Subject: Radio-controlled cleaning robot for solar panels

Hello,

We build cleaning equipment for solar installers and sell it through dealers. They are asking for a tracked robot with one roller brush that drives on the panels and scrubs them, wet or dry, while an operator steers it by radio. We expect to sell 200 a year.

Typical modules are 1134 mm wide. One pass should clean at least 950 mm, at 15 m/min or more. The robot must work on wet glass at slopes up to 15 degrees, and stay put when the power goes off. It has to cross 100 mm gaps between modules and frame edges that stand 2 mm above the glass, and it must sense a panel edge at each corner. One charge should last four hours.

Two people carry it and one van takes it, so please keep it under 40 kg and within 1350 x 1000 mm. Someone will always grab the nearest handle, so each must take the whole weight; allow 350 N. It also gets hoisted onto roofs at 350 N, and the safety rope may catch it with 700 N.

Water comes from our pump at up to 6 bar, through a hose with a G1/2 female coupling. Hoses snag: allow 250 N sideways at the inlet. The hose must not end up under the robot when it turns.

It lives outdoors, in dust, rain and wash water, and its metal can reach 60 °C. Dealers do the servicing, so the brush and tracks must be replaceable with ordinary hand tools, without dismantling the drives.

We have a general metalworking shop with machining, sheet work and welding. Regular suppliers cover castings, plastic and rubber mouldings, extrusions, forgings, finishing and electronics.

Regards,
Product manager

# The design

Positions run from the brush axis to the rear (y) and up from the glass (z).

**1. What the slope and the hose ask for**

I estimate 32 kg, and use the brief's 350 N as the weight. At 15 degrees the slope takes 350 × sin 15° = 91 N. Brush, track and hose drag add an estimated 55 N, so each track pulls (91 + 55) / 2 = 73 N. Skid steering adds about 49 N to the outer track, also an estimate.

The other governing cases are 250 N on the hose inlet, 700 N on the rope and 350 N on any one handle.

**2. A low body behind a full-width brush**

The brush leads and the tracks follow, 480 mm apart between centres. Thirty-six bristle rings at 30 mm pitch clean 1080 mm. The battery lies low between the track motors, with the electronics ahead of it.

The brush motor is 62 mm across, so it can't go inside the brush's 30 mm square core. On the brush axis outside, its 170 mm length would make the head 579 + 170 + 579 = 1328 mm wide. That leaves 22 mm of the van limit for a coupling and a cover. I put the motor behind the brush and drive by belt, for an overall width of 1191 mm.

**3. Tracks that hold on a slope and bridge a gap**

- **Drive:** A 38-tooth T10 pulley at 52 rpm gives 52 × 0.38 = 19.8 m/min. The gearmotor's rated 8.5 N m gives 8.5 / 0.0605 = 140 N. The outer track in a turn needs (73 + 49) × 0.0605 = 7.4 N m.
- **Holding:** A planetary gearbox wastes less power, but needs an electric brake to hold the robot. The 60:1 worm locks itself. The penalty is an efficiency of about 40%.
- **Bearings:** Half the weight and the peak pull of 198 N combine to 264 N at the pulley. It overhangs the outer 6002 bearing by 31.5 mm, and the bearings are 31 mm apart. The outer one carries 264 × 62.5 / 31 = 532 N plus belt tension, well within a 6002's static rating of 2850 N.
- **Gaps:** The centre of mass is near y = 398. With only the end wheels, the nose would drop as the idler crossed a gap. Three road rollers a side prevent that: the first is 113 mm behind the idler, so it is still on glass when the idler lands across 100 mm.
- **Heat:** Aluminium bearing seats grow more than steel rings. From 20 to 60 °C a 32 mm seat loosens by about 0.015 mm, so it starts 0.02 mm tight.

**4. A brush whose weight stays on the tracks**

If the head rested on its bristles, its estimated 9 N m about the pivot would put 9 / 0.155 = 58 N on them. That is a sixth of the weight lost from the treads. Instead, two stop screws carry the head and set the brush depth, while the hinge lets it rise 20 degrees over obstacles.

At 3 degrees down the bristles bend by 155 × sin 3° = 8 mm. A 2 mm frame edge under the first roller lifts the brush by 2 × 665 / 337 = 3.9 mm, so it keeps scrubbing.

The brush motor gives 5 N m. Even if all 55 N of drag acted at the bristle tips, it would need 55 × 0.08 = 4.4 N m. At the 8 N m peak the belt carries 8 / 0.0255 = 314 N.

Driving into an obstacle, the tracks can push with at most 2 × 198 = 396 N, so the head's beam is sized for 400 N at one end: 400 × 368 / 1467 = 100 MPa at the arm screws' holes, against a yield of 170.

**5. Changing a brush without opening its drive**

A through-shaft would bring the bearings and belt out with every brush. Here each end of the core lies in a half-lap on a short stub shaft, held by two M5 screws. A tongue with 0.05 mm of play keeps stub and core in line. Self-aligning bearings accept the long brush's flexing, and the idle one slides in its cap as the brush grows.

The trade-off is that the driven stub leans when the brush is out. The belt must therefore be tensioned with the brush fitted.

**6. Keeping the hose above the machine**

A fixed inlet at the rear would let the hose wrap round the robot and pass under a track. A rotary union with a bent riser holds the coupling about 470 mm above the glass and follows the hose.

At 250 N the riser sees 250 × 227 mm = 57 N m where it leaves the union's nut. Tube of 18 x 2.5 mm has a section modulus of 417 mm³, giving 136 MPa against a yield of 205. The union sees about 250 × 0.288 = 72 N m and is rated at 90. It stands on a folded bridge inside the tub, so the lid carries no hose load and lifts off past the riser.

Four fan nozzles at 300 mm pitch wet the glass ahead of the brush. Their 110-degree fans overlap there.

**7. Processes for 200 machines**

- **Tub, decks, lid, hood, guards:** 5052 sheet, laser-cut and folded. Moulded covers would need large tools for 200 sets a year. Folding asks for straight bends, reliefs and open corners; tub and lid corners are then welded, and so are the plates that close the track guards' ends.
- **Side frames and end plates:** 6 mm 6061, laser-cut, with the seats milled.
- **Wheels, housings, shafts, axles:** turned, in 6061 or stainless 303. Drive pulleys start as stock toothed bar, so no teeth are cut.
- **Arms and belt guard:** milled from 6061.
- **Beam and brush core:** stock 30 x 30 x 2 mm tube. Seats and laps are machined after welding, so distortion is cut away.
- **Bought:** gearmotors, tracks, belt, bearings, bristle rings, battery, union, nozzles, sensors, radio, switches and connectors.

**8. Cables and water lines**

Motor and sensor cables enter the control case through glands. Three keyed, waterproof plugs serve the head; their cables rise to the beam with slack for the hinge and run along it in ties. A 12 mm hose links union and spray bar. The stop button opens the motor relay and its precharge path.

**Assembly order**

1. Press in nuts and bushes; bolt frames and cross members to the tub.
2. Add handles, axles, gearmotors and drive cartridges.
3. Fit the control case, decks and bridge.
4. Fit idlers and rollers, slide each track on with its pulley, tension it and guard it.
5. Add rear sensors, switches, union, riser and battery; latch the lid.
6. Build the head, fit the brush, then tension its belt.
7. Pin the head on, connect it and set the brush depth.

**Dealer service**

- **Brush:** four screws.
- **Track:** prop the head fully up, remove the guard, set the idler back 20 mm and undo the pulley screw. Track and pulley slide out under the deck, whose skirt is 8 mm above the tread.

**Check against the brief**

- **Volume, 200 a year:** suited; no dedicated moulds. Not costed.
- **Pass, 950 mm:** met, 1080 mm.
- **Wet or dry, by radio:** the brush runs with or without water, and the receiver sits on the left deck. Dry cleaning and radio range are to be tested.
- **Speed, 15 m/min:** the drive gives 19.8 m/min at rated motor speed. To be tested whether the speed cap for edge stops leaves 15.
- **Wet 15-degree slope:** drive torque met. Grip to be tested: the climb may need a friction coefficient of 146 / 338 = 0.43.
- **Holding without power:** by the self-locking worm; to be tested wet and under vibration.
- **100 mm gaps, 2 mm edges:** the running gear bridges both by its geometry. To be tested in use, because the edge sensors see a gap as an edge too. So after an edge stop the controller allows only a timed 100 mm creep, and ends it unless glass returns; the idler, stopped short of the edge, then overhangs by less than 100 mm, and the first roller, 113 mm behind it, is still on glass.
- **Edge sensing:** a sensor at each corner. With the head 3 degrees down, the front ones look only 71 mm ahead of the idler's contact, about 0.21 s at full speed, so stopping must be tested. The controller caps the speed to match, which may cost some of the 19.8 m/min. The rear ones stand 40 mm outboard of the tracks, like the front ones. In line with the tracks they would give no warning of an edge at the side.
- **Four hours:** missed once the pack ages, and to be tested when new. A new pack gives 24 × 40 / 230 = 4.2 h at an estimated 230 W, with little reserve for ageing. Once 4% of its capacity is lost it falls short; would you accept that, or a heavier pack? For a heavier one, the tray and the weight have still to be worked out.
- **Under 40 kg:** to be weighed. The 32 kg is an estimate, and the machine may come nearer 37 kg, still inside the limit but slightly above the 350 N handling load. Handles and eyes must then be proven at the weighed weight.
- **1350 x 1000 mm:** met, 1191 x 861 mm, or 868 mm long with the head raised.
- **Handles, 350 N; rope, 700 N:** to be proof-loaded. A carrying handle sees 350 × 155 / 2 / 464 = 58 MPa at its welds. A self-retracting reel that brakes below 700 N must come with the robot and keep the rope taut, since a free fall would exceed 700 N. The reel isn't in the model yet.
- **Hoisting, 350 N:** missed. The one eye stands well off the centre of mass, so the robot hangs steeply tilted when hoisted. A second eye must go opposite, across the centre of mass, for a two-leg sling; it adds weight. The model doesn't have it. Battery and left motor leave no room there for a cross member like the one behind the first eye, so what carries its pull has still to be worked out. Both eyes are then to be proof-loaded for hoisting.
- **Hose, G1/2 and 250 N:** thread met; riser and union hold, with the values above. The bridge and the union's grip on the riser are to be proof-loaded and the water line pressure-tested at 6 bar. The robot itself gives way sooner: a sideways pull of 350 × 0.27 / 0.47 = 201 N can tip it, and a forward one of about 350 × 0.183 / 0.47 = 136 N if the brush bears nothing, so the hose must be tended. A self-sealing breakaway coupling, also still missing from the model, must go between hose and inlet. It must be set below the pull that tips the robot or makes it slide on a wet 15-degree slope, which has to be measured.
- **Hose clear of the robot:** to be tested in tight turns.
- **60 °C:** the bearing fits stay tight at nominal sizes, but not over their whole tolerance: an N7 seat may start only 0.008 mm under size, and then comes loose. Closer seat limits or a retaining compound must be settled before release. Battery and electronics to be tested.
- **Dust, rain and wash water:** to be tested.
- **Service with hand tools:** met. The pulley comes off with its track, but gearmotor, shaft and bearings stay.

Plates on the track guards close the fronts of the track loops, and their rears below the deck's lip, which would otherwise be open to hands. They pass 4.5 mm ahead of the tread and 3 mm behind it, and end 12 mm above the glass. The undersides stay open, and so do about 27 mm of tread below the deck's front lip, where the head's pin nut needs the room. Gaps also stay between the plates' inner ends and the body, 22 mm wide at the front and 28 mm at the rear, enough for a finger. These gaps and the open tread at the front remain a hazard; wider plates or strips on the body, and a cover that clears the pin nut, have to be worked out to close them. Hands must stay away while it runs, and the controller is to stop the drives when lifting blinds all four edge sensors. The software for this and for the edge stops has still to be shown. There are no wheel encoders; the operator corrects the course.

The second eye, the reel, the coupling and its setting, the bearing seats, the finger gaps, the software and the tests above hold up the release, and so does your answer on the battery.

design.py (build123d, millimetres) builds the pieces and their assembly, and ends with product, the parts list, where each made piece names the folder of its shop programs. Its other words: bodies: what moves as one, the first standing still; joins: how the copies of a body hold; joints: a tree, each at 0 in the pose drawn; stops: copies that meet at the end of a range; couples: gears, screws, belts and cables; rolls: how it runs on the floor; cables: drawn only; order: each copy with the way it comes from, and how far; show: about six seconds of the product at work; along: threaded on before the wire is fixed; yearly: how many are made in a year; spec: the ratings, loads, sizes and flows of such a product; drives: what moves each axis. Part 1 of 4:

FILE: design.py
"""Tracked solar panel cleaning robot with one roller brush.

x runs along the brush, y from the brush to the rear, z up from the glass.
"""
from functools import cache
from math import cos, pi, radians, sin, tan

from build123d import *


# ---------------------------------------------------------------- sizes
EDGE = 0.5  # lead-in on turned corners
SLIP = 0.03  # play of a pilot, taken off the shaft
GRIP_METAL, GRIP_ROLLER = 0.02, 0.016
JOURNAL_FIT, AXLE_FIT = 0.008, -0.01  # k5 on a journal that turns, g6 on an axle that stands
PITCH = {3: 0.5, 4: 0.7, 5: 0.8, 6: 1, 8: 1.25}
CLEAR = {3: 3.4, 4: 4.5, 5: 5.5, 6: 6.6, 8: 9}
CLINCH = {4: (5.4, 7.9, 0.9, 2), 5: (6.4, 8.7, 0.9, 2), 8: (10.5, 12.7, 1.4, 5.5)}  # self-clinching nuts: shank and body across, then high
BEARING = {6000: (10, 26, 8, 15.1), 6002: (15, 32, 9, 20.4), 2202: (15, 35, 14, 19)}  # bore, outside, width, inner ring
KEY = {4: (14, 2.5, 1.8), 5: (20, 3, 2.3)}  # DIN 6885: length, depth in the shaft, depth in the hub
SHEET, PLATE, CORNER = 2, 6, 0.6  # CORNER: the gap where two folded walls meet
TUBE, TUBE_WALL, TUBE_R, TUBE_PLUG, PLUG_R = 30, 2, 0.5, 25.8, 1.5  # stock square tube of beam and brush core, and the plugs that close it
T10_PITCH, T10_BACK, T10_UNDERSIZE = 10, 2, 1.85  # timing belts and pulleys to ISO 17396; a pulley is so much under its pitch circle
T10_TOOTH, T10_GAP = (2.5, 5.3, 3.5), (2.6, 6.6, 4.2)  # height, then the wide and the narrow end, of the belt's tooth and the pulley's gap
SIDES = (-1, 1)

# Brush
BRUSH_D = 160
BRUSH_Z = BRUSH_D / 2
RINGS, RING_PITCH, RING_HUB_D, RING_HUB_W, RING_SPIGOT = 36, 30, 60, 15, 2
TUFTS, TUFT_ROOT_W, TUFT_TIP_W = 30, 11, RING_PITCH - 0.1  # the tufts flare until they meet their neighbours
SPACER_D, SPACER_WALL, SPACER_L = 50, 1.5, RING_PITCH - RING_HUB_W
STACK_T, STACK_SQUEEZE = 5, 1.5  # foam washers take up the scatter of rings and spacers
STACK_END = ((RINGS - 1) * RING_PITCH + RING_HUB_W) / 2 + STACK_T - STACK_SQUEEZE
STACK_PLATE_D, STACK_PLATE_T, STACK_PIN = 58, 2, (4, 50)
STACK_PIN_X = STACK_END + STACK_PLATE_T + STACK_PIN[0] / 2
CORE_L, CORE_SPIGOT, CORE_SHOULDER, CORE_SHOULDER_T = 1066, 20, 28, 1.5
LAP_X, LAP_L, LAP_T, LAP_PLAY, LAP_SCREW, LAP_HOLE, STUB_D = 543, 13, 7, 0.6, 6.5, 5.2, 30  # half-lap between the brush and each stub shaft
LAP_SCREW_X, STUB_X = LAP_X + LAP_L / 2, LAP_X + LAP_PLAY
TONGUE_W, TONGUE_H, TONGUE_PLAY = 3, 1.8, 0.05  # across each stub's lap, on its screws' line; it holds the stub in line with the core
GROOVE_DEPTH, GROOVE_EDGE = 2, 0.3  # the tongue's groove in the core's lap, and its lead-in

# Head
HEAD_X = 560  # inner faces of the end plates
BAR_D, BAR_WALL, BAR_Y, BAR_Z, BAR_TILT = 25, 2, -50, 212, 25
NOZZLES, NOZZLE_PITCH = 4, 300
NOZZLE_X = [(k - (NOZZLES - 1) / 2) * NOZZLE_PITCH for k in range(NOZZLES)]
PLUG_T, PLUG_L, PLUG_THREAD = 6, 16, 12  # end plugs of the spray bar
BAR_PIN, BAR_PIN_DROP, BAR_PIN_HOLE = (3, 10), 8.5, (3.1, 4.5)  # spring pins that fix the bar's tilt
BOSS_D, BOSS_IN, BOSS_COLLAR_D, BOSS_COLLAR_T = 18, 9, 20, 2  # welded ports of the spray bar
BEAM_Y, BEAM_Z, BEAM_PORT, BEAM_PLUG_L, BEAM_PLUG_PROUD = 95, 130, 7.5, 14.5, 4
BEAM_L = 2 * (HEAD_X - BEAM_PLUG_PROUD)
SLEEVE_D, SLEEVE_WALL, SLEEVE_L, SLEEVE_HOLE = 10, 1.5, 28.5, 10.2
BEAM_REAR, BEAM_TOP = BEAM_Y + TUBE / 2, BEAM_Z + TUBE / 2
BEAM_PORTS = [(-BEAM_PORT, BEAM_PORT), (BEAM_PORT, -BEAM_PORT)]
TAPPING_PILOT = 3.4  # for ST 4.2 screws
HOOD_T, HOOD_FRONT, HOOD_TOP, HOOD_SLOPE, HOOD_CREST, HOOD_LIP, HOOD_TAB = 1.2, -36, 217, 10, 42, 14, 22
HOOD_FOOT, HOOD_SCREW_Y, HOOD_SCREW_X = 84, 100, range(-500, 501, 200)  # flange on the beam
HOOD_TAB_Y, HOOD_TAB_DROP = (-18, 26), 13
TIE_X, TIE_Y, TIE_D, TIE_T = HOOD_SCREW_X[1:-1], 22, 15, 1  # cable ties under the hood's inner screws
NOSE_R = 42  # end plate round the brush's bearing
HOUSING_PILOT, HOUSING_D, HOUSING_T, HOUSING_BOSS, HOUSING_H, HOUSING_PCD = 40, 60, 4, 41, 13, 50
CAP_FLOAT, CAP_PLAY = 0.8, 0.02  # the idle bearing slides in its cap
BELT_TEETH, BELT_RUN, BELT_W = 16, 12, 20  # teeth of a pulley and of a straight run
BELT_PULLEY_D, BELT_PULLEY_W, BELT_SHAFT_D = BELT_TEETH * T10_PITCH / pi - T10_UNDERSIZE, 21, 12
MOTOR_Y = BELT_RUN * T10_PITCH
MOTOR_D, MOTOR_L, MOTOR_PILOT, MOTOR_PCD, MOTOR_SLIDE = 62, 170, 32, 50, 2
DISC_D, DISC_T, DISC_X = 56, 1, 580  # the pulleys' flanges
BELT_SHAFT_END = DISC_X + 2 * DISC_T + BELT_PULLEY_W - 0.5
GUARD_R, GUARD_H = 35, 45
GUARD_WALL, GUARD_RIB, GUARD_CBORE, GUARD_SEAL_T, GUARD_SEAT = 3, 14, 6.2, 1, 0.8  # GUARD_SEAT: the gasket as squeezed
GUARD_SCREW_Y = [MOTOR_Y / 2 + s * 15 for s in SIDES]

# Head pivot
PIVOT_Y, PIVOT_Z, PIN_D, BUSH_D = 155, 130, 10, 14
HEAD_DOWN, HEAD_UP = 3, 20
ARM_W, ARM_R, ARM_L, ARM_SLOT, ARM_THROAT = 36, 15, PIVOT_Y - BEAM_REAR, 6.6, 20
ARM_LUG, ARM_DROP, ARM_BOLT_X, ARM_THREAD = 18, 38, 11, 14
STOP_DROP, STOP_FACE, STOP_L = 28, 14, 40
PIN_L, PIN_THREAD, PIN_NECK_D, PIN_RELIEF, PIN_EDGE, KNOB_H = ARM_W + 10, 8, 6.2, (1 - ARM_W, 4 - ARM_W), 0.7, 15

# Body
RIDGE_Y, FRONT_SLOPE, REAR_SLOPE = 450, 9, 10
TUB_X, TUB_FRONT, TUB_REAR, TUB_Z = 178, 178, 735, 26  # outer faces
TUB_IN, FLOOR_Z, FRAME_X = TUB_X - SHEET, TUB_Z + SHEET, TUB_X + PLATE
LID_T, LID_X, LID_Z, LID_SKIRT, LID_LIPS = 1.5, 182.5, 208, 17, (36, 26)
LID_PLAY = 2  # between each lip and the tub
COVER_FRONT, COVER_REAR = TUB_FRONT - LID_PLAY - LID_T, TUB_REAR + LID_PLAY + LID_T
GASKET_T, GASKET_W, GASKET_NOSE, GASKET_SQUEEZE = 4, 10, 7, 1.4  # GASKET_NOSE: its width along the front wall
RIM_Z = LID_Z - LID_T - GASKET_T + GASKET_SQUEEZE
LATCH_X, LATCH_T, LATCH_SLOT, LATCH_LAND, LATCH_SCREW = 140, 1.5, (14, 4), 7, (-22, 14)  # LATCH_LAND: what is left of the lip under the slot
LID_RIB_X, LID_RIB_T, LID_RIB_NOSE, LID_RIB = 133, 3, 15, ((262, 24), (RIDGE_Y, 26), (722, 10))  # its depth at the front, then places and depths
LID_RIB_FLANGE, LID_RIB_W = (-80, 76), 34  # the flange's ends, from the handle's middle, and its width
NOTCH_W = 56
DECK_X, DECK_Z, DECK_FLANGE = 298, 190, 33
DECK_LIPS = (17, 65)  # they end 4.5 and 3.8 from the tread, too near for a finger
DECK_SKIRT_Z, DECK_SKIRT_END = 144, 10  # the outer skirt's level edge lies 8 above the tread, so the track slides out under it; its least depth
DECK_SCREW_Y, DECK_SCREW_DROP = (200, 238, 350, 500, 600), 24  # the first two also hold the bridge
HANDLE_L, HANDLE_H, HANDLE_D = 120, 32, 12
LID_HANDLE_AT, HANDLE_THREAD = (150, 265), 12
GRIP_D, GRIP_WALL, GRIP_R, GRIP_SPAN, GRIP_X, GRIP_Y, GRIP_Z = 20, 2, 50, 160, 345, 398, 98  # carrying handles beside the centre of mass
GRIP_FOOT_D, GRIP_FOOT_T, GRIP_PLUG_L, GRIP_THREAD = 26, 6, 20, 18
EYE_AT, RECEIVER_AT, RECEIVER, RECEIVER_SCREW = (281, 255), (-279, 300), (36, 70, 30), 25
BUTTON_AT, BUTTON_D, BUTTON_H = (-2, 18), 12, 5
EYE_SHANK, EYE_ANGLE, EYE_BRACKET_T, EYE_BRACKET_Y = 16, (110, 65), 8, (-68, 18)
MEMBER_D, MEMBER_Y, MEMBER_Z, MEMBER_THREAD = 12, (224, 420), 100, 16
BRIDGE_T, BRIDGE_Z, BRIDGE_REAR, BRIDGE_FLANGE = 3, 148, 261, 36
BRIDGE_LIP_W, BRIDGE_SCREW_PITCH, BRIDGE_SCREW_Z = 204, 60, 121  # its front flange, screwed to the tub below the lid's lip
BRIDGE_WINDOW, BRIDGE_WINDOW_AT = (84, 40), (108, 219)
WELL_W, WELL_REAR, BEAD = 76, BRIDGE_REAR - 2 * BRIDGE_T, 1  # the wet well round the swivel, and the seam left for sealant
HOSE_PULL = 250
SWIVEL_Y, SWIVEL_D, SWIVEL_H, SWIVEL_PORT_Y, SWIVEL_PORT_Z, SWIVEL_SEAT = 216, 50, 70, 27, 48, 82
SWIVEL_FLANGE_D, SWIVEL_FLANGE_T, SWIVEL_PCD, ROTOR_D, ROTOR_NUT = 70, 6, 60, 25, 32
RISER_D, RISER_WALL, RISER_LOW, RISER_R, RISER_BEND, RISER_HIGH = 18, 2.5, 36, 150, 32, 129
NIPPLE_D, NIPPLE_NECK_D, NIPPLE_SOCKET, NIPPLE_COLLAR, NIPPLE_RELIEF, NIPPLE_L = 24, 18, 10, 13, 17, 29
G_HALF, G_HALF_PITCH = 20.955, 1.814  # G1/2 pipe thread, ISO 228
G_QUARTER, G_QUARTER_PITCH, G_QUARTER_DRILL, G_QUARTER_L = 13.157, 1.337, 11.8, 8  # G1/4, ISO 228
HOSE_D, FITTING_H = 12, 26

# Running gear
TRACK_X, TRACK_W, TRACK_TEETH, TRACK_RUN = 240, 60, 38, 45
AXLE_Z, IDLER_Y, TRACK_SPAN = 68, 215, TRACK_RUN * T10_PITCH
DRIVE_Y, TRACK_Y = IDLER_Y + TRACK_SPAN, IDLER_Y + TRACK_SPAN / 2
TREAD_BLOCKS, TREAD_DEPTH, TREAD_GAP, RIB_W, RIB_H = 40, 5, 5, 13, 6.5  # the rib is a K13 guide, drawn square
PULLEY_D, PULLEY_W, PULLEY_WEB, PULLEY_CUP = TRACK_TEETH * T10_PITCH / pi - T10_UNDERSIZE, 62, 22, 109
PULLEY_HOLES, PULLEY_HOLE_D, PULLEY_PCD, GUIDE_W, GUIDE_PLAY = 8, 24, 72, 15, 1
IDLER_D, PULLEY_GROOVE_D = PULLEY_D - 2 * T10_TOOTH[0], PULLEY_D - 2 * (RIB_H + GUIDE_PLAY)  # idlers and rollers run on the tips of the track's teeth
ROLLER_D, ROLLER_W, ROLLER_WEB, ROLLER_CUP, ROLLER_PITCH, ROLLER_PILOT = 60, 56, 22, 55, 112, 14
ROLLER_Y = [TRACK_Y + k * ROLLER_PITCH for k in (-1, 0, 1)]
ROLLER_Z = AXLE_Z - IDLER_D / 2 + ROLLER_D / 2
ROLLER_GROOVE_D = ROLLER_D - (IDLER_D - PULLEY_GROOVE_D)
FRAME_R, AXLE_PILOT_L, AXLE_BODY_L, AXLE_THREAD, END_THREAD = 44, 5.5, 24, 20, 12
DRIVE_PILOT, DRIVE_PILOT_L, DRIVE_FLANGE_D, DRIVE_FLANGE_T, DRIVE_PCD, DRIVE_L = 42, 11, 72, 8, 58, 38
DRIVE_OUTER, SEAL_W, GEAR_BORE, SHAFT_INNER, SHAFT_STEP, SHAFT_KEY = 20, 7, 14, -64, -16, -42
CLIP_D, CLIP_T, COLLAR_D, WAIST_D = 12, 1.3, 20, 14.6
WEB_IN = TRACK_X - PULLEY_WEB / 2 - FRAME_X  # from the side frame to the pulley's web
ROLLER_IN = TRACK_X - ROLLER_WEB / 2 - FRAME_X
ROLLER_OUT = ROLLER_IN + ROLLER_WEB
FLOAT = 0.3  # end play of the idlers and rollers, and behind the shaft's clip
CLIP_Z, AXLE_END = -DRIVE_PILOT_L - FLOAT, FRAME_X + ROLLER_OUT + FLOAT
SHIELD_X, SHIELD_T, SHIELD_SPACER_D, SHIELD_HEM = 274, 1.5, 14, 14  # track guards
SHIELD_Y, SHIELD_Z, SHIELD_NOSE = (179, 735), (12, 135), (159, 126)  # ends of the top flange, both flanges' heights, and the corner beside the idler
SHIELD_LIP_Z, SHIELD_SCREWS = (143, 162), [(330, 153), (560, 153)]  # the lip on the deck's skirt: its top at the ends and in the middle, and its screws
NOSE_PLATE = ((155.6, 109.6), (142.5, 90.9), (142.5, 12))  # inner skin of the plate before each track, 4.5 from the tread; its top leaves room for the pin nut
TAIL_PLATE = ((726, 13), (736, 33), (736, 72))  # and of the one behind it, 3 from the tread and just below the deck's lip
IDLER_BODY_D, IDLER_NECK_D, IDLER_FLATS, IDLER_BORE = 28, 18, 14, 8.5
TAKE_UP, SET_BACK = 3, 20  # the idler's travel either way; set back it gives 40 of slack, and the rib needs 13 to pass over its rim
TENSION, SLOT_Y = TAKE_UP + SET_BACK, IDLER_Y + (SET_BACK - TAKE_UP) / 2
SLOT_NUT_Y, SLOT_NUT_TOP, SLOT_NUT_T = (-14, 30), 12, 12
BLOCK, BLOCK_Y, BLOCK_SCREW, BLOCK_THREAD, JACK_L = (20, 14, 40), 276, 13, 12, 70
GEARBOX_W, GEARBOX_L, WORM_Z, CAN_D, CAN_END = 62, 66, 33, 60, 178
GEARBOX_X = TUB_IN - GEARBOX_W / 2

# Electrics
BATTERY, BATTERY_Y, BATTERY_PLUG_AT = (170, 250, 100), 559, (-20, -107)
BAIL_W, BAIL_L, BAIL_BAR = 140, 70, 12
TRAY_X, TRAY_LIP, TRAY_WALL_L, TRAY_TAB, TRAY_EAR = BATTERY[0] / 2 + 0.5 + SHEET, 26, 80, (60, 24), 20
TRAY_SCREWS = [(sx * 62, sy * (BATTERY[1] / 2 + 11)) for sx in SIDES for sy in SIDES]
STRAP_T, STRAP_W, STRAP_SCREW_X, PAD_T, PAD_SQUEEZE = 3, 40, 103, 4, 1.2
STRAP_Z = SHEET + BATTERY[2] + PAD_T - PAD_SQUEEZE
CASE, CASE_WALL, CASE_LID_H, CASE_Y, CASE_GLAND_Z = (230, 150, 52), 3, 10, 338, 30
CASE_POSTS = [(sx * 107, sy * 67) for sx in SIDES for sy in SIDES]
GLAND_PITCH, GLAND_SHIFT = 30, 6
BOARD, BOARD_Y, BOARD_Z = (160, 100, 1.6), 16, 10
BOARD_HOLES = [(sx * 75, sy * 45) for sx in SIDES for sy in SIDES] + [(-20, 45), (35, -44)]
BOARD_RESTS = [(s * 76, 0) for s in SIDES]  # posts under the side terminals
TERMINAL_X, TERMINAL_Y, TERMINAL_PITCH, SOCKET_X, BRUSH_TERMINAL_X = 72, -42, 22, 50, 15
POWER_PINS, SIGNAL_PINS = (2, 7.2, 4.5), (3, 3.81, 1.2)  # number, pitch, hole: XT60, and a 3.81 mm terminal block
TERMINAL_DEPTH, TERMINAL_H, WIRE_Z = 12, {POWER_PINS: 32, SIGNAL_PINS: 24}, {POWER_PINS: 26, SIGNAL_PINS: 15}
# Each line into the control case: its terminal's place, the way it leaves, its pins, its gland
LINES = {
    "receiver": ((-TERMINAL_X, -1.5 * TERMINAL_PITCH), (-1, 0), SIGNAL_PINS, 12),
    "battery": ((-TERMINAL_X, -0.5 * TERMINAL_PITCH), (-1, 0), POWER_PINS, 16),
    "left motor": ((-TERMINAL_X, 0.5 * TERMINAL_PITCH), (-1, 0), POWER_PINS, 12),
    "left rear sensor": ((-TERMINAL_X, 1.5 * TERMINAL_PITCH), (-1, 0), SIGNAL_PINS, 12),
    "lamp": ((TERMINAL_X, -1.5 * TERMINAL_PITCH), (1, 0), SIGNAL_PINS, 12),
    "stop button": ((TERMINAL_X, -0.5 * TERMINAL_PITCH), (1, 0), SIGNAL_PINS, 12),
    "right motor": ((TERMINAL_X, 0.5 * TERMINAL_PITCH), (1, 0), POWER_PINS, 12),
    "right rear sensor": ((TERMINAL_X, 1.5 * TERMINAL_PITCH), (1, 0), SIGNAL_PINS, 12),
    "left front sensor": ((-SOCKET_X, TERMINAL_Y), (0, -1), SIGNAL_PINS, 12),
    "brush motor": ((BRUSH_TERMINAL_X, TERMINAL_Y), (0, -1), POWER_PINS, 16),
    "right front sensor": ((SOCKET_X, TERMINAL_Y), (0, -1), SIGNAL_PINS, 12),
}
LINE_Z = FLOOR_Z + CASE_GLAND_Z
LANE_X, PANEL_Z, LAMP_X, REAR_GLAND_Z, RADIO_GLAND_Y = 100, 97, 45, 48, 400
RADIO_CLIPS = [(RECEIVER_AT[0], 352, 180), (-258, RADIO_GLAND_Y, 90), (-228, RADIO_GLAND_Y, 90)]  # x, y and turn of the clips that hold its cable to the deck, 38 above the tread
RADIO_CABLE_D, P_CLIP_W, P_CLIP_T, P_CLIP_D, P_CLIP_REACH, STUD_L = 4, 10, 1.2, 8, 9, 10
GLAND = {12: (15, 16.7, 22, 6.7), 16: (19, 21.2, 25, 10.2)}  # across flats, cap, height, bore
SOCKET_IN, SOCKET_FLANGE, PLUG_ELBOW, PLUG_LEG = 14, 3, 22, 28
POWER_SOCKET_D, SENSOR_SOCKET_D = 16, 12
FRONT_SENSOR_X, REAR_SENSOR_X, REAR_BRACKET_X, FRONT_BRACKET_Z, REAR_BRACKET_Z = 310, 310, 240, 130, 114  # REAR_BRACKET_X: between the rear brackets' screws
BRACKET_W, BRACKET_SCREW, BRACKET_DROP, BRACKET_REACH, BRACKET_T = 36, 10, 44, 26, 3
SENSOR_D, SENSOR_BELOW, SENSOR_ABOVE, SENSOR_NUT = 18, 24, 32, 4
SHROUD_T, SHROUD_W, SHROUD_DROP, SHROUD_WING = 1.5, 60, 98, (40, 52)  # between the brush and each front sensor; the wings' reach and height
FLAP_T, FLAP_SQUEEZE, FLAP_H, FLAP_SCREW = 2, 0.3, 42, (16, 34)  # the rubber flap below it ends 8 above the glass; its screws, from the middle of that edge
FLAP_DROP = FRONT_BRACKET_Z - 8


def roof(y, ridge):
    """Height at y of a gable whose ridge stands at the given height."""
    return ridge - abs(y - RIDGE_Y) * tan(radians(FRONT_SLOPE if y < RIDGE_Y else REAR_SLOPE))


def hood_top(y):
    return HOOD_TOP - (y - HOOD_FRONT) * tan(radians(HOOD_SLOPE))


def bolt_circle(d, count=4, start=45, centre=(0, 0)):
    turns = [radians(start + k * 360 / count) for k in range(count)]
    return [(centre[0] + d / 2 * cos(a), centre[1] + d / 2 * sin(a)) for a in turns]


DECK_SCREWS = [(y, roof(y, DECK_Z) - DECK_SCREW_DROP) for y in DECK_SCREW_Y]
RADIO_GLAND = (RADIO_GLAND_Y, roof(RADIO_GLAND_Y, DECK_Z) - 15)
BRIDGE_SCREWS = [((k - 1.5) * BRIDGE_SCREW_PITCH, BRIDGE_SCREW_Z) for k in range(4)]
HOOD_TAB_SCREWS = [(y, hood_top(y) - HOOD_TAB_DROP) for y in HOOD_TAB_Y]
DRIVE_SCREWS = bolt_circle(DRIVE_PCD, centre=(DRIVE_Y, AXLE_Z))
BLOCK_SCREWS = [(BLOCK_Y, AXLE_Z + s * BLOCK_SCREW) for s in SIDES]
MEMBER_SCREWS = [(y, MEMBER_Z) for y in MEMBER_Y]
ROLLER_AXES = [(y, ROLLER_Z) for y in ROLLER_Y]
HOUSING_SCREWS = bolt_circle(HOUSING_PCD, centre=(0, BRUSH_Z))
MOTOR_SCREWS = bolt_circle(MOTOR_PCD, 4, 0, (MOTOR_Y, BRUSH_Z))  # all four lie clear of the belt
GUARD_SCREWS = [(y, BRUSH_Z) for y in GUARD_SCREW_Y]
BEAM_SCREWS = [(BEAM_Y + y, BEAM_Z + z) for y, z in BEAM_PORTS]
GRIP_SCREWS = [(GRIP_Y + s * GRIP_SPAN / 2, GRIP_Z) for s in SIDES]
LATCH_Z = [roof(y, LID_Z) - lip + LATCH_LAND for y, lip in zip((COVER_FRONT, COVER_REAR), LID_LIPS)]
LATCH_SCREWS = [[(s * LATCH_X + k * LATCH_SCREW[1], z + LATCH_SCREW[0]) for s in SIDES for k in SIDES] for z in LATCH_Z]
BAR_PIN_AT = (BAR_Y, BAR_Z - BAR_PIN_DROP)
REAR_BRACKET_SCREWS = [(s * REAR_BRACKET_X + k * BRACKET_SCREW, REAR_BRACKET_Z) for s in SIDES for k in SIDES]
ARM_X = TUB_X + PLATE / 2
X, Y, Z = Vector(1, 0, 0), Vector(0, 1, 0), Vector(0, 0, 1)
ON_BASE = (Align.CENTER, Align.CENTER, Align.MIN)
HANGING = (Align.CENTER, Align.CENTER, Align.MAX)


# ---------------------------------------------------------------- shared features
def facing(at, way, across=None):
    """A place whose z points along way."""
    across = across or (Z if abs(Vector(way).Z) < 0.5 else X)
    return Plane(origin=at, x_dir=across, z_dir=way).location


def on_roof(x, y, ridge):
    """A place on the front slope of a gable, square to it."""
    return Pos(x, y, roof(y, ridge)) * Rot(FRONT_SLOPE, 0, 0)


def outline(corners):
    """A closed sketch through corners (x, y) or (x, y, radius)."""
    area = sum(a[0] * b[1] - b[0] * a[1] for a, b in zip(corners, [*corners[1:], corners[0]]))
    with BuildSketch() as sketch:
        Polygon(*[c[:2] for c in (corners if area > 0 else corners[::-1])], align=None)
        for x, y, radius in (c for c in corners if len(c) > 2):
            fillet(sketch.vertices().sort_by_distance((x, y, 0))[0], radius)
    return sketch.sketch


def half_section(start, steps, bore=(), edge=EDGE):
    """Half the section of a round piece along z. steps and bore are (diameter, up to z) from start; outer corners get a lead-in."""
    def side(rows):
        starts = [start, *(z for _, z in rows)]
        return [p for (d, z1), z0 in zip(rows, starts) for p in (Vector(d / 2, z0), Vector(d / 2, z1))]

    loop, corners = side(steps) + side(bore or [(0, steps[-1][1])])[::-1], []
    for before, here, after in zip([loop[-1], *loop], loop, [*loop[1:], loop[0]]):
        come, go = here - before, after - here
        if edge and here.X > 0 and come.cross(go).Z > 0 and min(come.length, go.length) > 2.2 * edge:
            corners += [here - come.normalized() * edge, here + go.normalized() * edge]
        else:
            corners.append(here)
    return Plane.XZ * outline([(p.X, p.Y) for p in corners])


@cache
def tapped(d, depth):
    """A blind tapped hole from z = 0 down, with the drill's run-out and point."""
    core, drilled = (d - PITCH[d]) / 2, depth + 3 * PITCH[d]
    with BuildPart() as hole:
        revolve(Plane.XZ * outline([(0, 0), (d / 2, 0), (d / 2, -depth), (core, -depth), (core, -drilled), (0, -drilled - 0.6 * core)]), Axis.Z)
    return hole.part


@cache
def key_shape(size, height):
    """A round-ended key or key seat along z, standing out toward +x from x = 0."""
    with BuildPart() as key:
        with BuildSketch(Plane.YZ):
            SlotOverall(KEY[size][0], size, rotation=90)
        extrude(amount=height)
    return key.part


def bearing_seat(size, grip):
    return BEARING[size][1] - grip, BEARING[size][2]


def key_place(d, size, z):
    return Pos(d / 2 - KEY[size][1], 0, z)


def keyed_bore(d, size):
    with BuildSketch() as sketch:
        Circle(d / 2)
        Rectangle(d / 2 + KEY[size][2], size, align=(Align.MIN, Align.CENTER))
    return sketch.sketch


def holes(*rows):
    """A sketch of round holes; each row is (diameter, centres)."""
    with BuildSketch() as sketch:
        for d, centres in rows:
            with Locations(*centres):
                Circle(d / 2)
    return sketch.sketch


def strip(path, t, r=None):
    """Section of a bent sheet that lies t thick to the right of path, with an inside radius of r, or else of t."""
    points, r = [Vector(*p) for p in path], r or t
    ways = [(b - a).normalized() for a, b in zip(points, points[1:])]
    near, far = [], []
    for p, come, go in zip(points, [ways[0], *ways], [*ways, ways[-1]]):
        q = p + (come + go).cross(Z) * (t / (1 + come.dot(go)))
        turn = come.cross(go).Z
        radii = [(), ()] if abs(turn) < 1e-6 else [(r + t,), (r,)] if turn < 0 else [(r,), (r + t,)]
        near.append((p.X, p.Y, *radii[0]))
        far.append((q.X, q.Y, *radii[1]))
    return outline(near + far[::-1])


def fold(a, b, outside, onward, t):
    """A square bend of inside radius t on the edge a-b of a sheet's outer skin, turning away from outside."""
    a, b = Vector(a), Vector(b)
    section = Face(Wire.make_polygon([a, b, b - outside * t, a - outside * t]))
    return Solid.revolve(section, 90, Axis(a - outside * 2 * t, outside.cross(onward)))


def gable(x0, x1, ridge, t, lips, skirts):
    """A cover of two slopes, with a lip at each end and skirts along both sides. A skirt is its depth, or (least depth, height of its level edge)."""
    ends, r = (COVER_FRONT, COVER_REAR), 2 * t
    eaves = [(y, roof(y, ridge)) for y in ends]
    path = [(ends[0], eaves[0][1] - lips[0]), eaves[0], (RIDGE_Y, ridge), eaves[1], (ends[1], eaves[1][1] - lips[1])]
    with BuildPart() as cover:
        extrude(Plane.YZ.offset(x0 + r) * strip(path, t), x1 - x0 - 2 * r, dir=X)
        for (y, z), lip, way in zip(eaves, lips, (1, -1)):
            with Locations((x0 + t + CORNER, y + way * t / 2, z - lip)):
                Box(x1 - x0 - 2 * (t + CORNER), t, lip - 3 * t, align=(Align.MIN, Align.CENTER, Align.MIN))
            rise = Vector(0, RIDGE_Y - y, ridge - z).normalized()
            up, seam = X.cross(rise) * way, RIDGE_Y - way * 0.4
            high = Vector(0, RIDGE_Y, ridge) - rise * 1.5 * t
            for x, out, skirt in ((x0, -1, skirts[0]), (x1, 1, skirts[1])):
                level = isinstance(skirt, tuple)
                low = Vector(0, y, z) + rise * ((sum(skirt) - z) / rise.Z if level else 3 * t)
                add(fold(low + X * (x - out * r), high + X * (x - out * r), up, X * out, t))
                top, notch, peak = low - up * r, low - up * 3 * t, high - up * r
                if level:
                    edge = [(top.Y, skirt[1], t), (seam, skirt[1])]
                else:
                    edge = [(notch.Y, notch.Z), (y, notch.Z), (y, z - skirt, t), (seam, roof(seam, ridge) - skirt)]
                extrude(Plane.YZ.offset(x) * outline([(peak.Y, peak.Z), (top.Y, top.Z), *edge]), t, dir=X * -out)
    return cover.part


def tooth_gaps(teeth, outside):
    """The gaps of a T10 pulley; one lies on +x."""
    (depth, wide, narrow), r = T10_GAP, outside / 2
    with BuildSketch() as gaps:
        with PolarLocations(0, teeth):
            add(outline([(r, -wide / 2), (r, wide / 2), (r - depth, narrow / 2), (r - depth, -narrow / 2)]))
            with Locations((r, 0)):
                Rectangle(1, wide, align=(Align.MIN, Align.CENTER))
    return gaps.sketch


def round_belt(span, r, count, start=0.0):
    """Evenly spaced places round two wheels of pitch radius r that lie span apart on y; x points outward."""
    half, places = span + pi * r, []
    for k in range(count):
        far, s = divmod((k + start) * 2 * half / count + 1e-9, half)
        place = Pos(0, s - span / 2) if s < span else Pos(0, span / 2) * Rot(0, 0, (s - span) / r * 180 / pi)
        places.append(Rot(0, 0, 180 * far) * place)
    return places


def belt_inside(run, teeth, pulley_d):
    """The room inside a T10 belt round two like pulleys that lie run teeth apart."""
    r, (height, root, tip) = pulley_d / 2, T10_TOOTH
    corners = [(r, -root / 2), (r - height, -tip / 2), (r - height, tip / 2), (r, root / 2)]
    places = round_belt(run * T10_PITCH, teeth * T10_PITCH / 2 / pi, 2 * run + teeth)
    return Face(Wire.make_polygon([(at * Pos(*corner)).position for at in places for corner in corners]))


def square_tube(length):
    """Stock tube along z."""
    with BuildPart() as tube:
        with BuildSketch():
            RectangleRounded(TUBE, TUBE, TUBE_R)
            Rectangle(TUBE - 2 * TUBE_WALL, TUBE - 2 * TUBE_WALL, mode=Mode.SUBTRACT)
        extrude(amount=length / 2, both=True)
    return tube.part


# ---------------------------------------------------------------- chassis
def make_tub():
    """Folded tray; its origin is the robot's. The corner seams are TIG-welded, and the bend reliefs drain it"""
    t, r, relief = SHEET, 2 * SHEET, 3 * SHEET
    y0, y1 = TUB_FRONT + relief, TUB_REAR - relief
    with BuildPart() as tub:
        with BuildSketch(Plane.XY.offset(TUB_Z)):
            with Locations((0, (y0 + y1) / 2)):
                Rectangle(2 * (TUB_X - r), y1 - y0)
                Rectangle(2 * (TUB_X - relief), TUB_REAR - TUB_FRONT - 2 * r)
            add(holes((CLEAR[5], [(x, BATTERY_Y + y) for x, y in TRAY_SCREWS]), (CLEAR[4], [(x, CASE_Y + y) for x, y in CASE_POSTS])), mode=Mode.SUBTRACT)
        extrude(amount=t)
        with BuildSketch(mode=Mode.PRIVATE) as side_wall:
            add(outline([(y0, TUB_Z + r), (y1, TUB_Z + r), (y1, TUB_Z + relief), (TUB_REAR, TUB_Z + relief), (TUB_REAR, roof(TUB_REAR, RIM_Z)), (RIDGE_Y, RIM_Z),
                         (TUB_FRONT, roof(TUB_FRONT, RIM_Z)), (TUB_FRONT, TUB_Z + relief), (y0, TUB_Z + relief)]))
            add(holes((DRIVE_PILOT + 1, [(DRIVE_Y, AXLE_Z)]), (CLEAR[5], DRIVE_SCREWS + BLOCK_SCREWS + DECK_SCREWS), (CLEAR[6], MEMBER_SCREWS), (CLEAR[8], ROLLER_AXES + GRIP_SCREWS)), mode=Mode.SUBTRACT)
            with Locations((SLOT_Y, AXLE_Z)):
                SlotCenterToCenter(TENSION, CLEAR[8], mode=Mode.SUBTRACT)
        for s in SIDES:
            add(fold((s * (TUB_X - r), y0, TUB_Z), (s * (TUB_X - r), y1, TUB_Z), -Z, X * s, t))
            extrude(Plane.YZ.offset(s * TUB_X) * side_wall.sketch, t, dir=X * -s)
        extrude(Plane.YZ.offset(-TUB_X) * holes((12.3, [RADIO_GLAND])), t, dir=X, mode=Mode.SUBTRACT)
        both = lambda x, z: [(-x, z), (x, z)]
        front = holes((POWER_SOCKET_D + 0.3, [(0, LINE_Z)]), (SENSOR_SOCKET_D + 0.3, both(SOCKET_X, LINE_Z)), (CLINCH[4][0], LATCH_SCREWS[0]), (CLEAR[5], BRIDGE_SCREWS))
        rear = holes((22.3, both(LAMP_X, PANEL_Z) + both(LANE_X, PANEL_Z)), (12.3, both(LANE_X, REAR_GLAND_Z)), (CLINCH[4][0], LATCH_SCREWS[1]))
        for y, s, top, openings in ((TUB_FRONT, -1, roof(TUB_FRONT + t / 2, RIM_Z), front), (TUB_REAR, 1, roof(TUB_REAR, RIM_Z), rear)):
            add(fold((relief - TUB_X, y - s * r, TUB_Z), (TUB_X - relief, y - s * r, TUB_Z), -Z, Y * s, t))
            half = [(TUB_X - relief, TUB_Z + r), (TUB_X - relief, TUB_Z + relief), (TUB_IN - CORNER, TUB_Z + relief), (TUB_IN - CORNER, top)]
            extrude(Plane.XZ.offset(-y) * outline(half + [(-x, z) for x, z in half[::-1]]), t, dir=Y * -s)
            extrude(Plane.XZ.offset(-y) * openings, t, dir=Y * -s, mode=Mode.SUBTRACT)
        with Locations((0, TUB_FRONT, BRIDGE_Z)):  # the swivel's well drains through this notch
            Box(WELL_W, 2 * t, RIM_Z - BRIDGE_Z, align=ON_BASE, mode=Mode.SUBTRACT)
    return tub.part


def make_side_frame():
    """Carries one track. Its ear takes the head, and the horn on the ear ends the lift"""
    low, high, up = AXLE_Z - FRAME_R, AXLE_Z + FRAME_R, radians(HEAD_UP)
    horn = [(PIVOT_Y - ARM_THROAT * cos(up) + k * sin(up), PIVOT_Z + ARM_THROAT * sin(up) + k * cos(up), 2) for k in (12, 2)]
    ear = [(PIVOT_Y + 17, high, 4), (PIVOT_Y + 15, PIVOT_Z + 14, 12), *horn, (PIVOT_Y - STOP_FACE, PIVOT_Z - 8, 4), (PIVOT_Y - STOP_FACE, PIVOT_Z - ARM_DROP - 2, 8)]
    with BuildPart() as frame:
        with BuildSketch():
            add(outline([(DRIVE_Y, low), (DRIVE_Y, high), *ear, (IDLER_Y - 24, low, 16)]))
            with Locations((DRIVE_Y, AXLE_Z)):
                Circle(FRAME_R)
            with Locations(*[(y + ROLLER_PITCH / 2, AXLE_Z - 6) for y in ROLLER_Y[:2]]):
                RectangleRounded(76, 40, 14, mode=Mode.SUBTRACT)
            with Locations((SLOT_Y, AXLE_Z)):
                RectangleRounded(IDLER_NECK_D + TENSION, IDLER_FLATS + 0.3, 3, mode=Mode.SUBTRACT)
            add(holes((DRIVE_PILOT, [(DRIVE_Y, AXLE_Z)]), (ROLLER_PILOT, ROLLER_AXES), (BUSH_D, [(PIVOT_Y, PIVOT_Z)]),
                      (CLEAR[5], DRIVE_SCREWS + BLOCK_SCREWS), (CLEAR[6], MEMBER_SCREWS), (CLEAR[8], GRIP_SCREWS)), mode=Mode.SUBTRACT)
        extrude(amount=PLATE)
    return frame.part


def make_pivot_bush():
    with BuildPart() as bush:
        revolve(half_section(0, [(BUSH_D + 0.08, PLATE)], [(PIN_D + 0.1, PLATE)]), Axis.Z)
    return bush.part


def make_cross_member():
    with BuildPart() as member:
        Cylinder(MEMBER_D / 2, 2 * TUB_IN)
        with Locations(*[facing(Z * s * TUB_IN, Z * s) for s in SIDES]):
            add(tapped(6, MEMBER_THREAD), mode=Mode.SUBTRACT)
    return member.part


# The clips lie under the left deck, with z downward and their cable along y; the origin is on the stud
CLIPS = [on_roof(x, y, DECK_Z) * Rot(180, 0, 0) * Rot(0, 0, turn) * Pos(-P_CLIP_REACH, 0, SHEET) for x, y, turn in RADIO_CLIPS]


def deck(s):
    """Silver deck over one track, bolted to the tub by its inner flange; the track guard props its outer skirt."""
    x0, x1 = sorted((s * TUB_X, s * DECK_X))
    with BuildPart() as part:
        add(gable(x0, x1, DECK_Z, SHEET, DECK_LIPS, (DECK_FLANGE, (DECK_SKIRT_END, DECK_SKIRT_Z))[::s]))
        flange = [(CLEAR[5], DECK_SCREWS[:2]), (CLINCH[5][0], DECK_SCREWS[2:])] + [(12.3, [RADIO_GLAND])] * (s < 0)
        extrude(Plane.YZ.offset(s * TUB_X) * holes(*flange), SHEET, dir=X * s, mode=Mode.SUBTRACT)
        extrude(Plane.YZ.offset(s * DECK_X) * holes((CLINCH[5][0], SHIELD_SCREWS)), SHEET, dir=X * -s, mode=Mode.SUBTRACT)
        extrude(Plane.XZ.offset(-COVER_REAR) * holes((CLINCH[4][0], REAR_BRACKET_SCREWS)), SHEET, dir=-Y, mode=Mode.SUBTRACT)
        top = holes((CLEAR[8], [(0, 0)])) if s > 0 else holes((8, [(0, 0)]), (CLEAR[4], [(0, k * RECEIVER_SCREW) for k in SIDES]))
        extrude(on_roof(*(EYE_AT if s > 0 else RECEIVER_AT), DECK_Z) * top, SHEET + 1, both=True, mode=Mode.SUBTRACT)
        for at in CLIPS * (s < 0):
            extrude(at * holes((4, [(0, 0)])), SHEET + 1, both=True, mode=Mode.SUBTRACT)
    return part.part


def make_left_deck():
    return deck(-1)


def make_right_deck():
    return deck(1)


EYE = on_roof(*EYE_AT, DECK_Z)
EYE_BRACKET_X = FRAME_X - EYE_AT[0]
*EYE_BRACKET_SCREWS, EYE_BRACKET_FOOT = [tuple((EYE.inverse() * Pos(0, y, z)).position)[1:] for y, z in (*DECK_SCREWS[:2], MEMBER_SCREWS[0])]


def make_eye_bracket():
    """Stock angle under the right deck that leads the rope's pull into the bridge and the front cross member; its origin is the eye's"""
    t, (front, rear), (reach, leg) = EYE_BRACKET_T, EYE_BRACKET_Y, EYE_ANGLE
    with BuildPart() as bracket:
        with BuildSketch(Plane.XZ.offset(-front)):
            with Locations((EYE_BRACKET_X, -SHEET)):
                Rectangle(reach, t, align=(Align.MIN, Align.MAX))
                Rectangle(t, leg, align=(Align.MIN, Align.MAX))
        extrude(amount=rear - front, dir=Y)
        extrude(holes((CLINCH[8][0], [(0, 0)])), -SHEET - t, mode=Mode.SUBTRACT)
        extrude(Plane.YZ.offset(EYE_BRACKET_X) * holes((CLEAR[5], EYE_BRACKET_SCREWS), (CLEAR[6], [EYE_BRACKET_FOOT])), t, mode=Mode.SUBTRACT)
    return bracket.part


def make_eye_packer():
    """Stands on the side frame, and fills the gap between deck and eye bracket"""
    ends = DECK_SCREW_Y[0] - 12, EYE_AT[1] + EYE_BRACKET_Y[1]
    with BuildPart() as packer:
        with BuildSketch():
            add(outline([*[(y, AXLE_Z + FRAME_R, 3) for y in ends], *[(y, roof(y, DECK_Z) - 8, 3) for y in ends[::-1]]]))
            add(holes((CLEAR[5], DECK_SCREWS[:2])), mode=Mode.SUBTRACT)
        extrude(amount=PLATE - SHEET)
    return packer.part


GRIP_LEG = GRIP_X - FRAME_X - GRIP_FOOT_T


def make_carrying_handle():
    """Bow of tube that stands out from a side frame through the track's loop; its ends lie on z = 0"""
    half = GRIP_SPAN / 2
    with BuildPart() as handle:
        with BuildLine():
            FilletPolyline((0, -half, 0), (0, -half, GRIP_LEG), (0, half, GRIP_LEG), (0, half, 0), radius=GRIP_R)
        with BuildSketch():
            with Locations((0, -half)):
                Circle(GRIP_D / 2)
                Circle(GRIP_D / 2 - GRIP_WALL, mode=Mode.SUBTRACT)
        sweep()
    return handle.part


def make_handle_foot():
    """Welded into each end of a carrying handle; z = 0 is the tube's end"""
    with BuildPart() as foot:
        revolve(half_section(-GRIP_PLUG_L, [(GRIP_D - 2 * GRIP_WALL - 0.2, 0), (GRIP_FOOT_D, GRIP_FOOT_T)]), Axis.Z)
        with Locations((0, 0, GRIP_FOOT_T)):
            add(tapped(8, GRIP_THREAD), mode=Mode.SUBTRACT)
    return foot.part


def make_lid():
    """Yellow lid. It lifts off past the swivel, which stands in its notch; the seams of its skirts are TIG-welded."""
    with BuildPart() as lid:
        add(gable(-LID_X, LID_X, LID_Z, LID_T, LID_LIPS, (LID_SKIRT, LID_SKIRT)))
        with BuildSketch(on_roof(0, SWIVEL_Y, LID_Z)):
            with Locations((0, -50)):
                SlotCenterToCenter(100, NOTCH_W, rotation=90)
        extrude(amount=50, both=True, mode=Mode.SUBTRACT)
        feet = holes((CLEAR[5], [(0, s * HANDLE_L / 2) for s in SIDES]))
        extrude(on_roof(*LID_HANDLE_AT, LID_Z) * feet, LID_T + 1, both=True, mode=Mode.SUBTRACT)
        for y, z in zip((COVER_FRONT, COVER_REAR), LATCH_Z):
            with BuildSketch(Plane.XZ.offset(-y)):
                with Locations(*[(s * LATCH_X, z + LATCH_SLOT[1] / 2) for s in SIDES]):
                    RectangleRounded(*LATCH_SLOT, 1)
            extrude(amount=LID_T + 1, both=True, mode=Mode.SUBTRACT)
            with Locations(*[(s * TUB_X, y, roof(y, LID_Z) - LID_SKIRT) for s in SIDES]):  # the lips pass between the decks
                Box(2 * (LID_X - LID_T - TUB_X) - 0.2, 2 * LID_T + 1, max(LID_LIPS), align=HANGING, mode=Mode.SUBTRACT)
    return lid.part


def make_lid_rib():
    """Beam under the lid from the front latch to the rear one. Both of the handle's screws go through its folded flange"""
    t, (front, rear) = LID_RIB_T, LID_RIB_FLANGE
    under = lambda y: roof(y, LID_Z) - LID_T / cos(radians(FRONT_SLOPE if y < RIDGE_Y else REAR_SLOPE))
    _, *middle = (on_roof(*LID_HANDLE_AT, LID_Z) * Pos(0, 0, -LID_T)).position
    slope = Pos(*middle) * Rot(0, 0, FRONT_SLOPE)
    on_slope = lambda u, v, *radius: (*tuple((slope * Pos(u, v)).position)[:2], *radius)
    nose = [on_slope(front, -LID_RIB_NOSE, t), on_slope(front, -2 * t), on_slope(rear, -2 * t), on_slope(rear, -3 * t), on_slope(rear + t, -3 * t), on_slope(rear + t, 0)]
    tail = LID_RIB[-1][0]
    with BuildPart() as rib:
        extrude(outline([*nose, (RIDGE_Y, under(RIDGE_Y), 4), (tail, under(tail)), *[(y, under(y) - depth, 5) for y, depth in LID_RIB[::-1]]]), t)
        extrude(slope * (Plane.YZ.offset(front) * strip([(0, LID_RIB_W), (0, 0), (-3 * t, 0)], t)), rear - front)
        feet = holes((CLEAR[5], [(s * HANDLE_L / 2, LID_HANDLE_AT[0] - LID_RIB_X) for s in SIDES]))
        extrude(slope * (Plane.XZ * feet), t, mode=Mode.SUBTRACT)
    return rib.part


GASKET_X = LID_X - 2 * LID_T


def gasket(length, inner, outer=()):
    """A U of foam under one slope of the lid: its legs run from the ridge along +y. inner and outer are its corners across the end"""
    half = [*inner, (GASKET_X - GASKET_W, 0.3), (GASKET_X, 0.3), (GASKET_X, length, 2), *outer]
    with BuildPart() as foam:
        extrude(outline(half + [(-c[0], *c[1:]) for c in half[::-1]]), GASKET_T)
    return foam.part


def make_front_gasket():
    """It lies on the front wall, and goes round the swivel's well on the bulkhead."""
    along = lambda y: round((RIDGE_Y - y) / cos(radians(FRONT_SLOPE)))
    length, x, y, half = along(TUB_FRONT - 1), (WELL_W + SHEET) / 2, along(WELL_REAR - SHEET), GASKET_W / 2
    inner = [(x + half, y - half, 6), (x + half, length - GASKET_NOSE, 2), (GASKET_X - GASKET_W, length - GASKET_NOSE, 2)]
    return gasket(length, inner, [(x - half, length, 2), (x - half, y + half, 2)])


def make_rear_gasket():
    length = round((TUB_REAR - RIDGE_Y + 1) / cos(radians(REAR_SLOPE)))
    return gasket(length, [(GASKET_X - GASKET_W, length - GASKET_W, 4)])

@cache
def make_bridge():
    """Carries the swivel. Four flanges stiffen it, TIG-welded at the rear corners; its eight screws go in from outside the tub"""
    t, r, relief = BRIDGE_T, 2 * BRIDGE_T, 3 * BRIDGE_T
    front, top, low = TUB_FRONT + SHEET, BRIDGE_Z, BRIDGE_Z - BRIDGE_FLANGE
    y0, y1, x1, lip = front + r, BRIDGE_REAR - relief, TUB_IN - relief, BRIDGE_LIP_W / 2
    with BuildPart() as bridge:
        with BuildSketch(Plane.XY.offset(top)):
            with Locations((0, y0)):
                Rectangle(2 * (TUB_IN - r), y1 - y0, align=(Align.CENTER, Align.MIN))
                Rectangle(2 * x1, BRIDGE_REAR - r - y0, align=(Align.CENTER, Align.MIN))
            with Locations(*[(s * BRIDGE_WINDOW_AT[0], BRIDGE_WINDOW_AT[1]) for s in SIDES]):
                RectangleRounded(*BRIDGE_WINDOW, 12, mode=Mode.SUBTRACT)
            add(holes((CLINCH[5][0], bolt_circle(SWIVEL_PCD, centre=(0, SWIVEL_Y)))), mode=Mode.SUBTRACT)
        extrude(amount=-t)
        side = outline([(y0, top - r), (y1, top - r), (y1, top - relief), (BRIDGE_REAR, top - relief), (BRIDGE_REAR, low), (y0, low, 4)])
        for s in SIDES:
            add(fold((s * (TUB_IN - r), y0, top), (s * (TUB_IN - r), y1, top), Z, X * s, t))
            extrude(Plane.YZ.offset(s * TUB_IN) * side, t, dir=X * -s)
        extrude(Plane.YZ * holes((CLINCH[5][0], DECK_SCREWS[:2])), TUB_IN, both=True, mode=Mode.SUBTRACT)
        rear = [(x1, top - r), (x1, top - relief), (TUB_IN - t - CORNER, top - relief), (TUB_IN - t - CORNER, low)]
        for y, s, half in ((front, -1, [(lip, top - r), (lip, low, 4)]), (BRIDGE_REAR, 1, rear)):
            add(fold((-half[0][0], y - s * r, top), (half[0][0], y - s * r, top), Z, Y * s, t))
            extrude(Plane.XZ.offset(-y) * outline(half + [(-c[0], *c[1:]) for c in half[::-1]]), t, dir=Y * -s)
        extrude(Plane.XZ.offset(-front) * holes((CLINCH[5][0], BRIDGE_SCREWS)), t, dir=Y, mode=Mode.SUBTRACT)
    return bridge.part


WELL_FRONT, WELL_X = TUB_FRONT + SHEET + BEAD, WELL_W / 2 + SHEET


def make_bulkhead():
    """A U round the swivel, welded on the bridge from outside. It reaches the lid's gasket, so what comes through the lid's notch runs off to the front"""
    bend, high = WELL_REAR - 2 * SHEET, roof(WELL_REAR - SHEET, RIM_Z)
    side = [(WELL_FRONT, BRIDGE_Z), (WELL_REAR, BRIDGE_Z), (WELL_REAR, high), (bend, high), (WELL_FRONT, roof(WELL_FRONT, RIM_Z))]
    with BuildPart() as wall:
        extrude(Plane.XY.offset(BRIDGE_Z) * strip([(-WELL_X, WELL_FRONT), (-WELL_X, WELL_REAR), (WELL_X, WELL_REAR), (WELL_X, WELL_FRONT)], SHEET), high - BRIDGE_Z)
        extrude(Plane.YZ * outline(side), WELL_W, both=True, mode=Mode.INTERSECT)
    return wall.part


def make_bridge_seal():
    """One bead of sealant: in the gutter between bridge and front wall, which are screwed together, and up both ends of the bulkhead"""
    front = TUB_FRONT + SHEET
    with BuildPart() as bead:
        with Locations((0, front, BRIDGE_Z)):
            Box(2 * WELL_X, 2 * BRIDGE_T, BRIDGE_T, align=(Align.CENTER, Align.MIN, Align.MAX))
        add(make_bridge(), mode=Mode.SUBTRACT)
        with Locations(*[(s * (WELL_X - SHEET / 2), front, BRIDGE_Z) for s in SIDES]):
            Box(SHEET, BEAD, roof(front, RIM_Z) - BRIDGE_Z, align=(Align.CENTER, Align.MIN, Align.MIN))
    return bead.part


def make_battery_tray():
    """Cradle for the battery"""
    t, x, y = SHEET, TRAY_X - 2 * SHEET, BATTERY[1] / 2 + 0.5 - SHEET
    tab, ear = TRAY_TAB[0] / 2, BATTERY[1] / 2 + TRAY_EAR
    wall = [(TRAY_X + TRAY_LIP, STRAP_Z - t), (TRAY_X, STRAP_Z - t), (TRAY_X, 0)]
    with BuildPart() as tray:
        with BuildSketch():
            RectangleRounded(2 * x, 2 * ear, 6)
            with Locations(*[(0, s * (y + TRAY_EAR)) for s in SIDES]):
                Rectangle(2 * (tab + 2 * t), 2 * TRAY_EAR, mode=Mode.SUBTRACT)
            RectangleRounded(110, 170, 20, mode=Mode.SUBTRACT)
            add(holes((CLINCH[5][0], TRAY_SCREWS)), mode=Mode.SUBTRACT)
        extrude(amount=t)
        extrude(Plane.XZ * strip(wall + [(x - t, 0)], t), TRAY_WALL_L / 2, both=True)
        add(fold((-tab, y, 0), (tab, y, 0), -Z, Y, t))
        extrude(Plane.XZ.offset(-y - t) * outline([(-tab, 2 * t), (tab, 2 * t), (tab, TRAY_TAB[1], 4), (-tab, TRAY_TAB[1], 4)]), t, dir=Y)
        extrude(Plane.XY.offset(STRAP_Z) * holes((CLINCH[5][0], [(STRAP_SCREW_X, 0)])), -t, mode=Mode.SUBTRACT)
        add(tray.part.rotate(Axis.Z, 180))
    return tray.part


def make_battery_strap():
    with BuildPart() as strap:
        with BuildSketch():
            RectangleRounded(2 * (TRAY_X + TRAY_LIP), STRAP_W, 6)
            add(holes((CLEAR[5], [(s * STRAP_SCREW_X, 0) for s in SIDES])), mode=Mode.SUBTRACT)
        extrude(amount=STRAP_T)
    return strap.part


def make_battery_pad():
    with BuildPart() as pad:
        with BuildSketch():
            RectangleRounded(BATTERY[0] - 20, STRAP_W - 4, 4)
        extrude(amount=PAD_T)
    return pad.part


def sensor_bracket(aside):
    """The screws lie aside from the sensor along x; the origin lies at their height, in line with the sensor, and the foot reaches toward +y"""
    t = BRACKET_T
    with BuildPart() as bracket:
        extrude(Plane.YZ.offset(aside / 2) * strip([(t, 8), (t, t - BRACKET_DROP), (BRACKET_REACH + 16, t - BRACKET_DROP)], t), (BRACKET_W + abs(aside)) / 2, both=True)
        fillet(bracket.edges().filter_by(Axis.Z).group_by(Axis.Y)[-1], 8)
        fillet(bracket.edges().filter_by(Axis.Y).group_by(Axis.Z)[-1], 3)
        extrude(Plane.XZ * holes((CLEAR[4], [(aside + s * BRACKET_SCREW, 0) for s in SIDES])), -t, mode=Mode.SUBTRACT)
        extrude(Plane.XY.offset(-BRACKET_DROP) * holes((SENSOR_D + 0.3, [(0, BRACKET_REACH)])), t, mode=Mode.SUBTRACT)
    return bracket.part


def make_sensor_bracket():
    return sensor_bracket(0)


def make_left_rear_bracket():
    """Carries its sensor outboard of the track; the right one is the same blank, folded the other way"""
    return sensor_bracket(REAR_SENSOR_X - REAR_BRACKET_X)


def make_right_rear_bracket():
    return sensor_bracket(REAR_BRACKET_X - REAR_SENSOR_X)


FLAP_HOLES = [(s * FLAP_SCREW[0], FLAP_SCREW[1] - FLAP_DROP) for s in SIDES]


def make_sensor_shroud():
    """Keeps the brush's throw off a front sensor and out of its sound path. It lies under the bracket, and has the same origin"""
    t, half, (reach, high) = SHROUD_T, SHROUD_W / 2, SHROUD_WING
    with BuildPart() as shroud:
        extrude(Plane.XY.offset(-SHROUD_DROP) * strip([(half, reach), (half, 0), (-half, 0), (-half, reach)], t), high)
        fillet(shroud.edges().filter_by(Axis.X).group_by(Axis.Y)[-1], 8)
        back = half - 2 * t
        extrude(Plane.XZ * outline([(-back, -SHROUD_DROP), (back, -SHROUD_DROP), (back, 8, 4), (-back, 8, 4)]), -t)
        extrude(Plane.XZ * holes((CLEAR[4], [(s * BRACKET_SCREW, 0) for s in SIDES]), (CLINCH[4][0], FLAP_HOLES)), -t, mode=Mode.SUBTRACT)
    return shroud.part


def make_shroud_flap():
    """Closes the shroud down to the glass, and gives way to module clamps"""
    with BuildPart() as flap:
        with BuildSketch():
            with Locations((0, FLAP_H / 2 - FLAP_DROP)):
                RectangleRounded(SHROUD_W, FLAP_H, 3)
            add(holes((CLEAR[4], FLAP_HOLES)), mode=Mode.SUBTRACT)
        extrude(amount=FLAP_T)
    return flap.part


# ---------------------------------------------------------------- running gear
# Housing, shaft and axles stand along z, with z = 0 on the side frame's outer face.
def make_drive_housing():
    seat, width = bearing_seat(6002, GRIP_METAL)  # N7 seats for two 6002 and a 20 x 32 x 7 lip seal
    steps = [(DRIVE_PILOT - SLIP, 0), (DRIVE_FLANGE_D, DRIVE_FLANGE_T), (DRIVE_PILOT, DRIVE_L)]
    with BuildPart() as housing:
        revolve(half_section(-DRIVE_PILOT_L, steps, [(seat, width - DRIVE_PILOT_L), (round(seat) - 4, DRIVE_OUTER), (seat, DRIVE_L)]), Axis.Z)
        extrude(holes((CLEAR[5], bolt_circle(DRIVE_PCD))), DRIVE_FLANGE_T, mode=Mode.SUBTRACT)
    return housing.part


DRIVE_KEYS = [(GEAR_BORE, SHAFT_KEY), (BEARING[6002][0], WEB_IN + PULLEY_WEB / 2 - 0.5)]
DRIVE_END, WAIST = WEB_IN + PULLEY_WEB - 0.5, (BEARING[6002][2] - DRIVE_PILOT_L, DRIVE_OUTER)


def make_drive_shaft():
    d, _, width, _ = BEARING[6002]
    steps = [(GEAR_BORE - SLIP, SHAFT_STEP), (d + JOURNAL_FIT, DRIVE_OUTER + width), (COLLAR_D, WEB_IN), (d - SLIP, DRIVE_END)]
    with BuildPart() as shaft:
        revolve(half_section(SHAFT_INNER, steps), Axis.Z)
        revolve(half_section(CLIP_Z - CLIP_T - 0.05, [(d + 2, CLIP_Z)], [(CLIP_D, CLIP_Z)], 0), Axis.Z, mode=Mode.SUBTRACT)  # DIN 6799 groove
        revolve(half_section(WAIST[0], [(d + 2, WAIST[1])], [(WAIST_D, WAIST[1])], 0), Axis.Z, mode=Mode.SUBTRACT)  # relief between the journals
        with Locations(*[key_place(size, 5, z) for size, z in DRIVE_KEYS]):
            add(key_shape(5, 5), mode=Mode.SUBTRACT)
        with Locations((0, 0, DRIVE_END)):
            add(tapped(6, END_THREAD), mode=Mode.SUBTRACT)
    return shaft.part


PULLEY_WINDOWS = bolt_circle(PULLEY_PCD, PULLEY_HOLES, 180 / PULLEY_HOLES)


def track_wheel(d, bore):
    """Wheel that is cupped on both sides, with a groove for the track's guide rib."""
    w, web = PULLEY_W / 2, PULLEY_WEB / 2
    with BuildPart() as wheel:
        revolve(half_section(-w, [(d, -GUIDE_W / 2), (PULLEY_GROOVE_D, GUIDE_W / 2), (d, w)], [(PULLEY_CUP, -web), *bore, (PULLEY_CUP, w)]), Axis.Z)
        extrude(holes((PULLEY_HOLE_D, PULLEY_WINDOWS)), w, both=True, mode=Mode.SUBTRACT)
    return wheel.part


def make_drive_pulley():
    """Turned from stock T10 toothed bar."""
    d = BEARING[6002][0]
    with BuildPart() as pulley:
        add(track_wheel(PULLEY_D, [(d, PULLEY_WEB / 2)]))
        extrude(tooth_gaps(TRACK_TEETH, PULLEY_D), PULLEY_W, both=True, mode=Mode.SUBTRACT)
        extrude(keyed_bore(d, 5), PULLEY_WEB, both=True, mode=Mode.SUBTRACT)
    return pulley.part
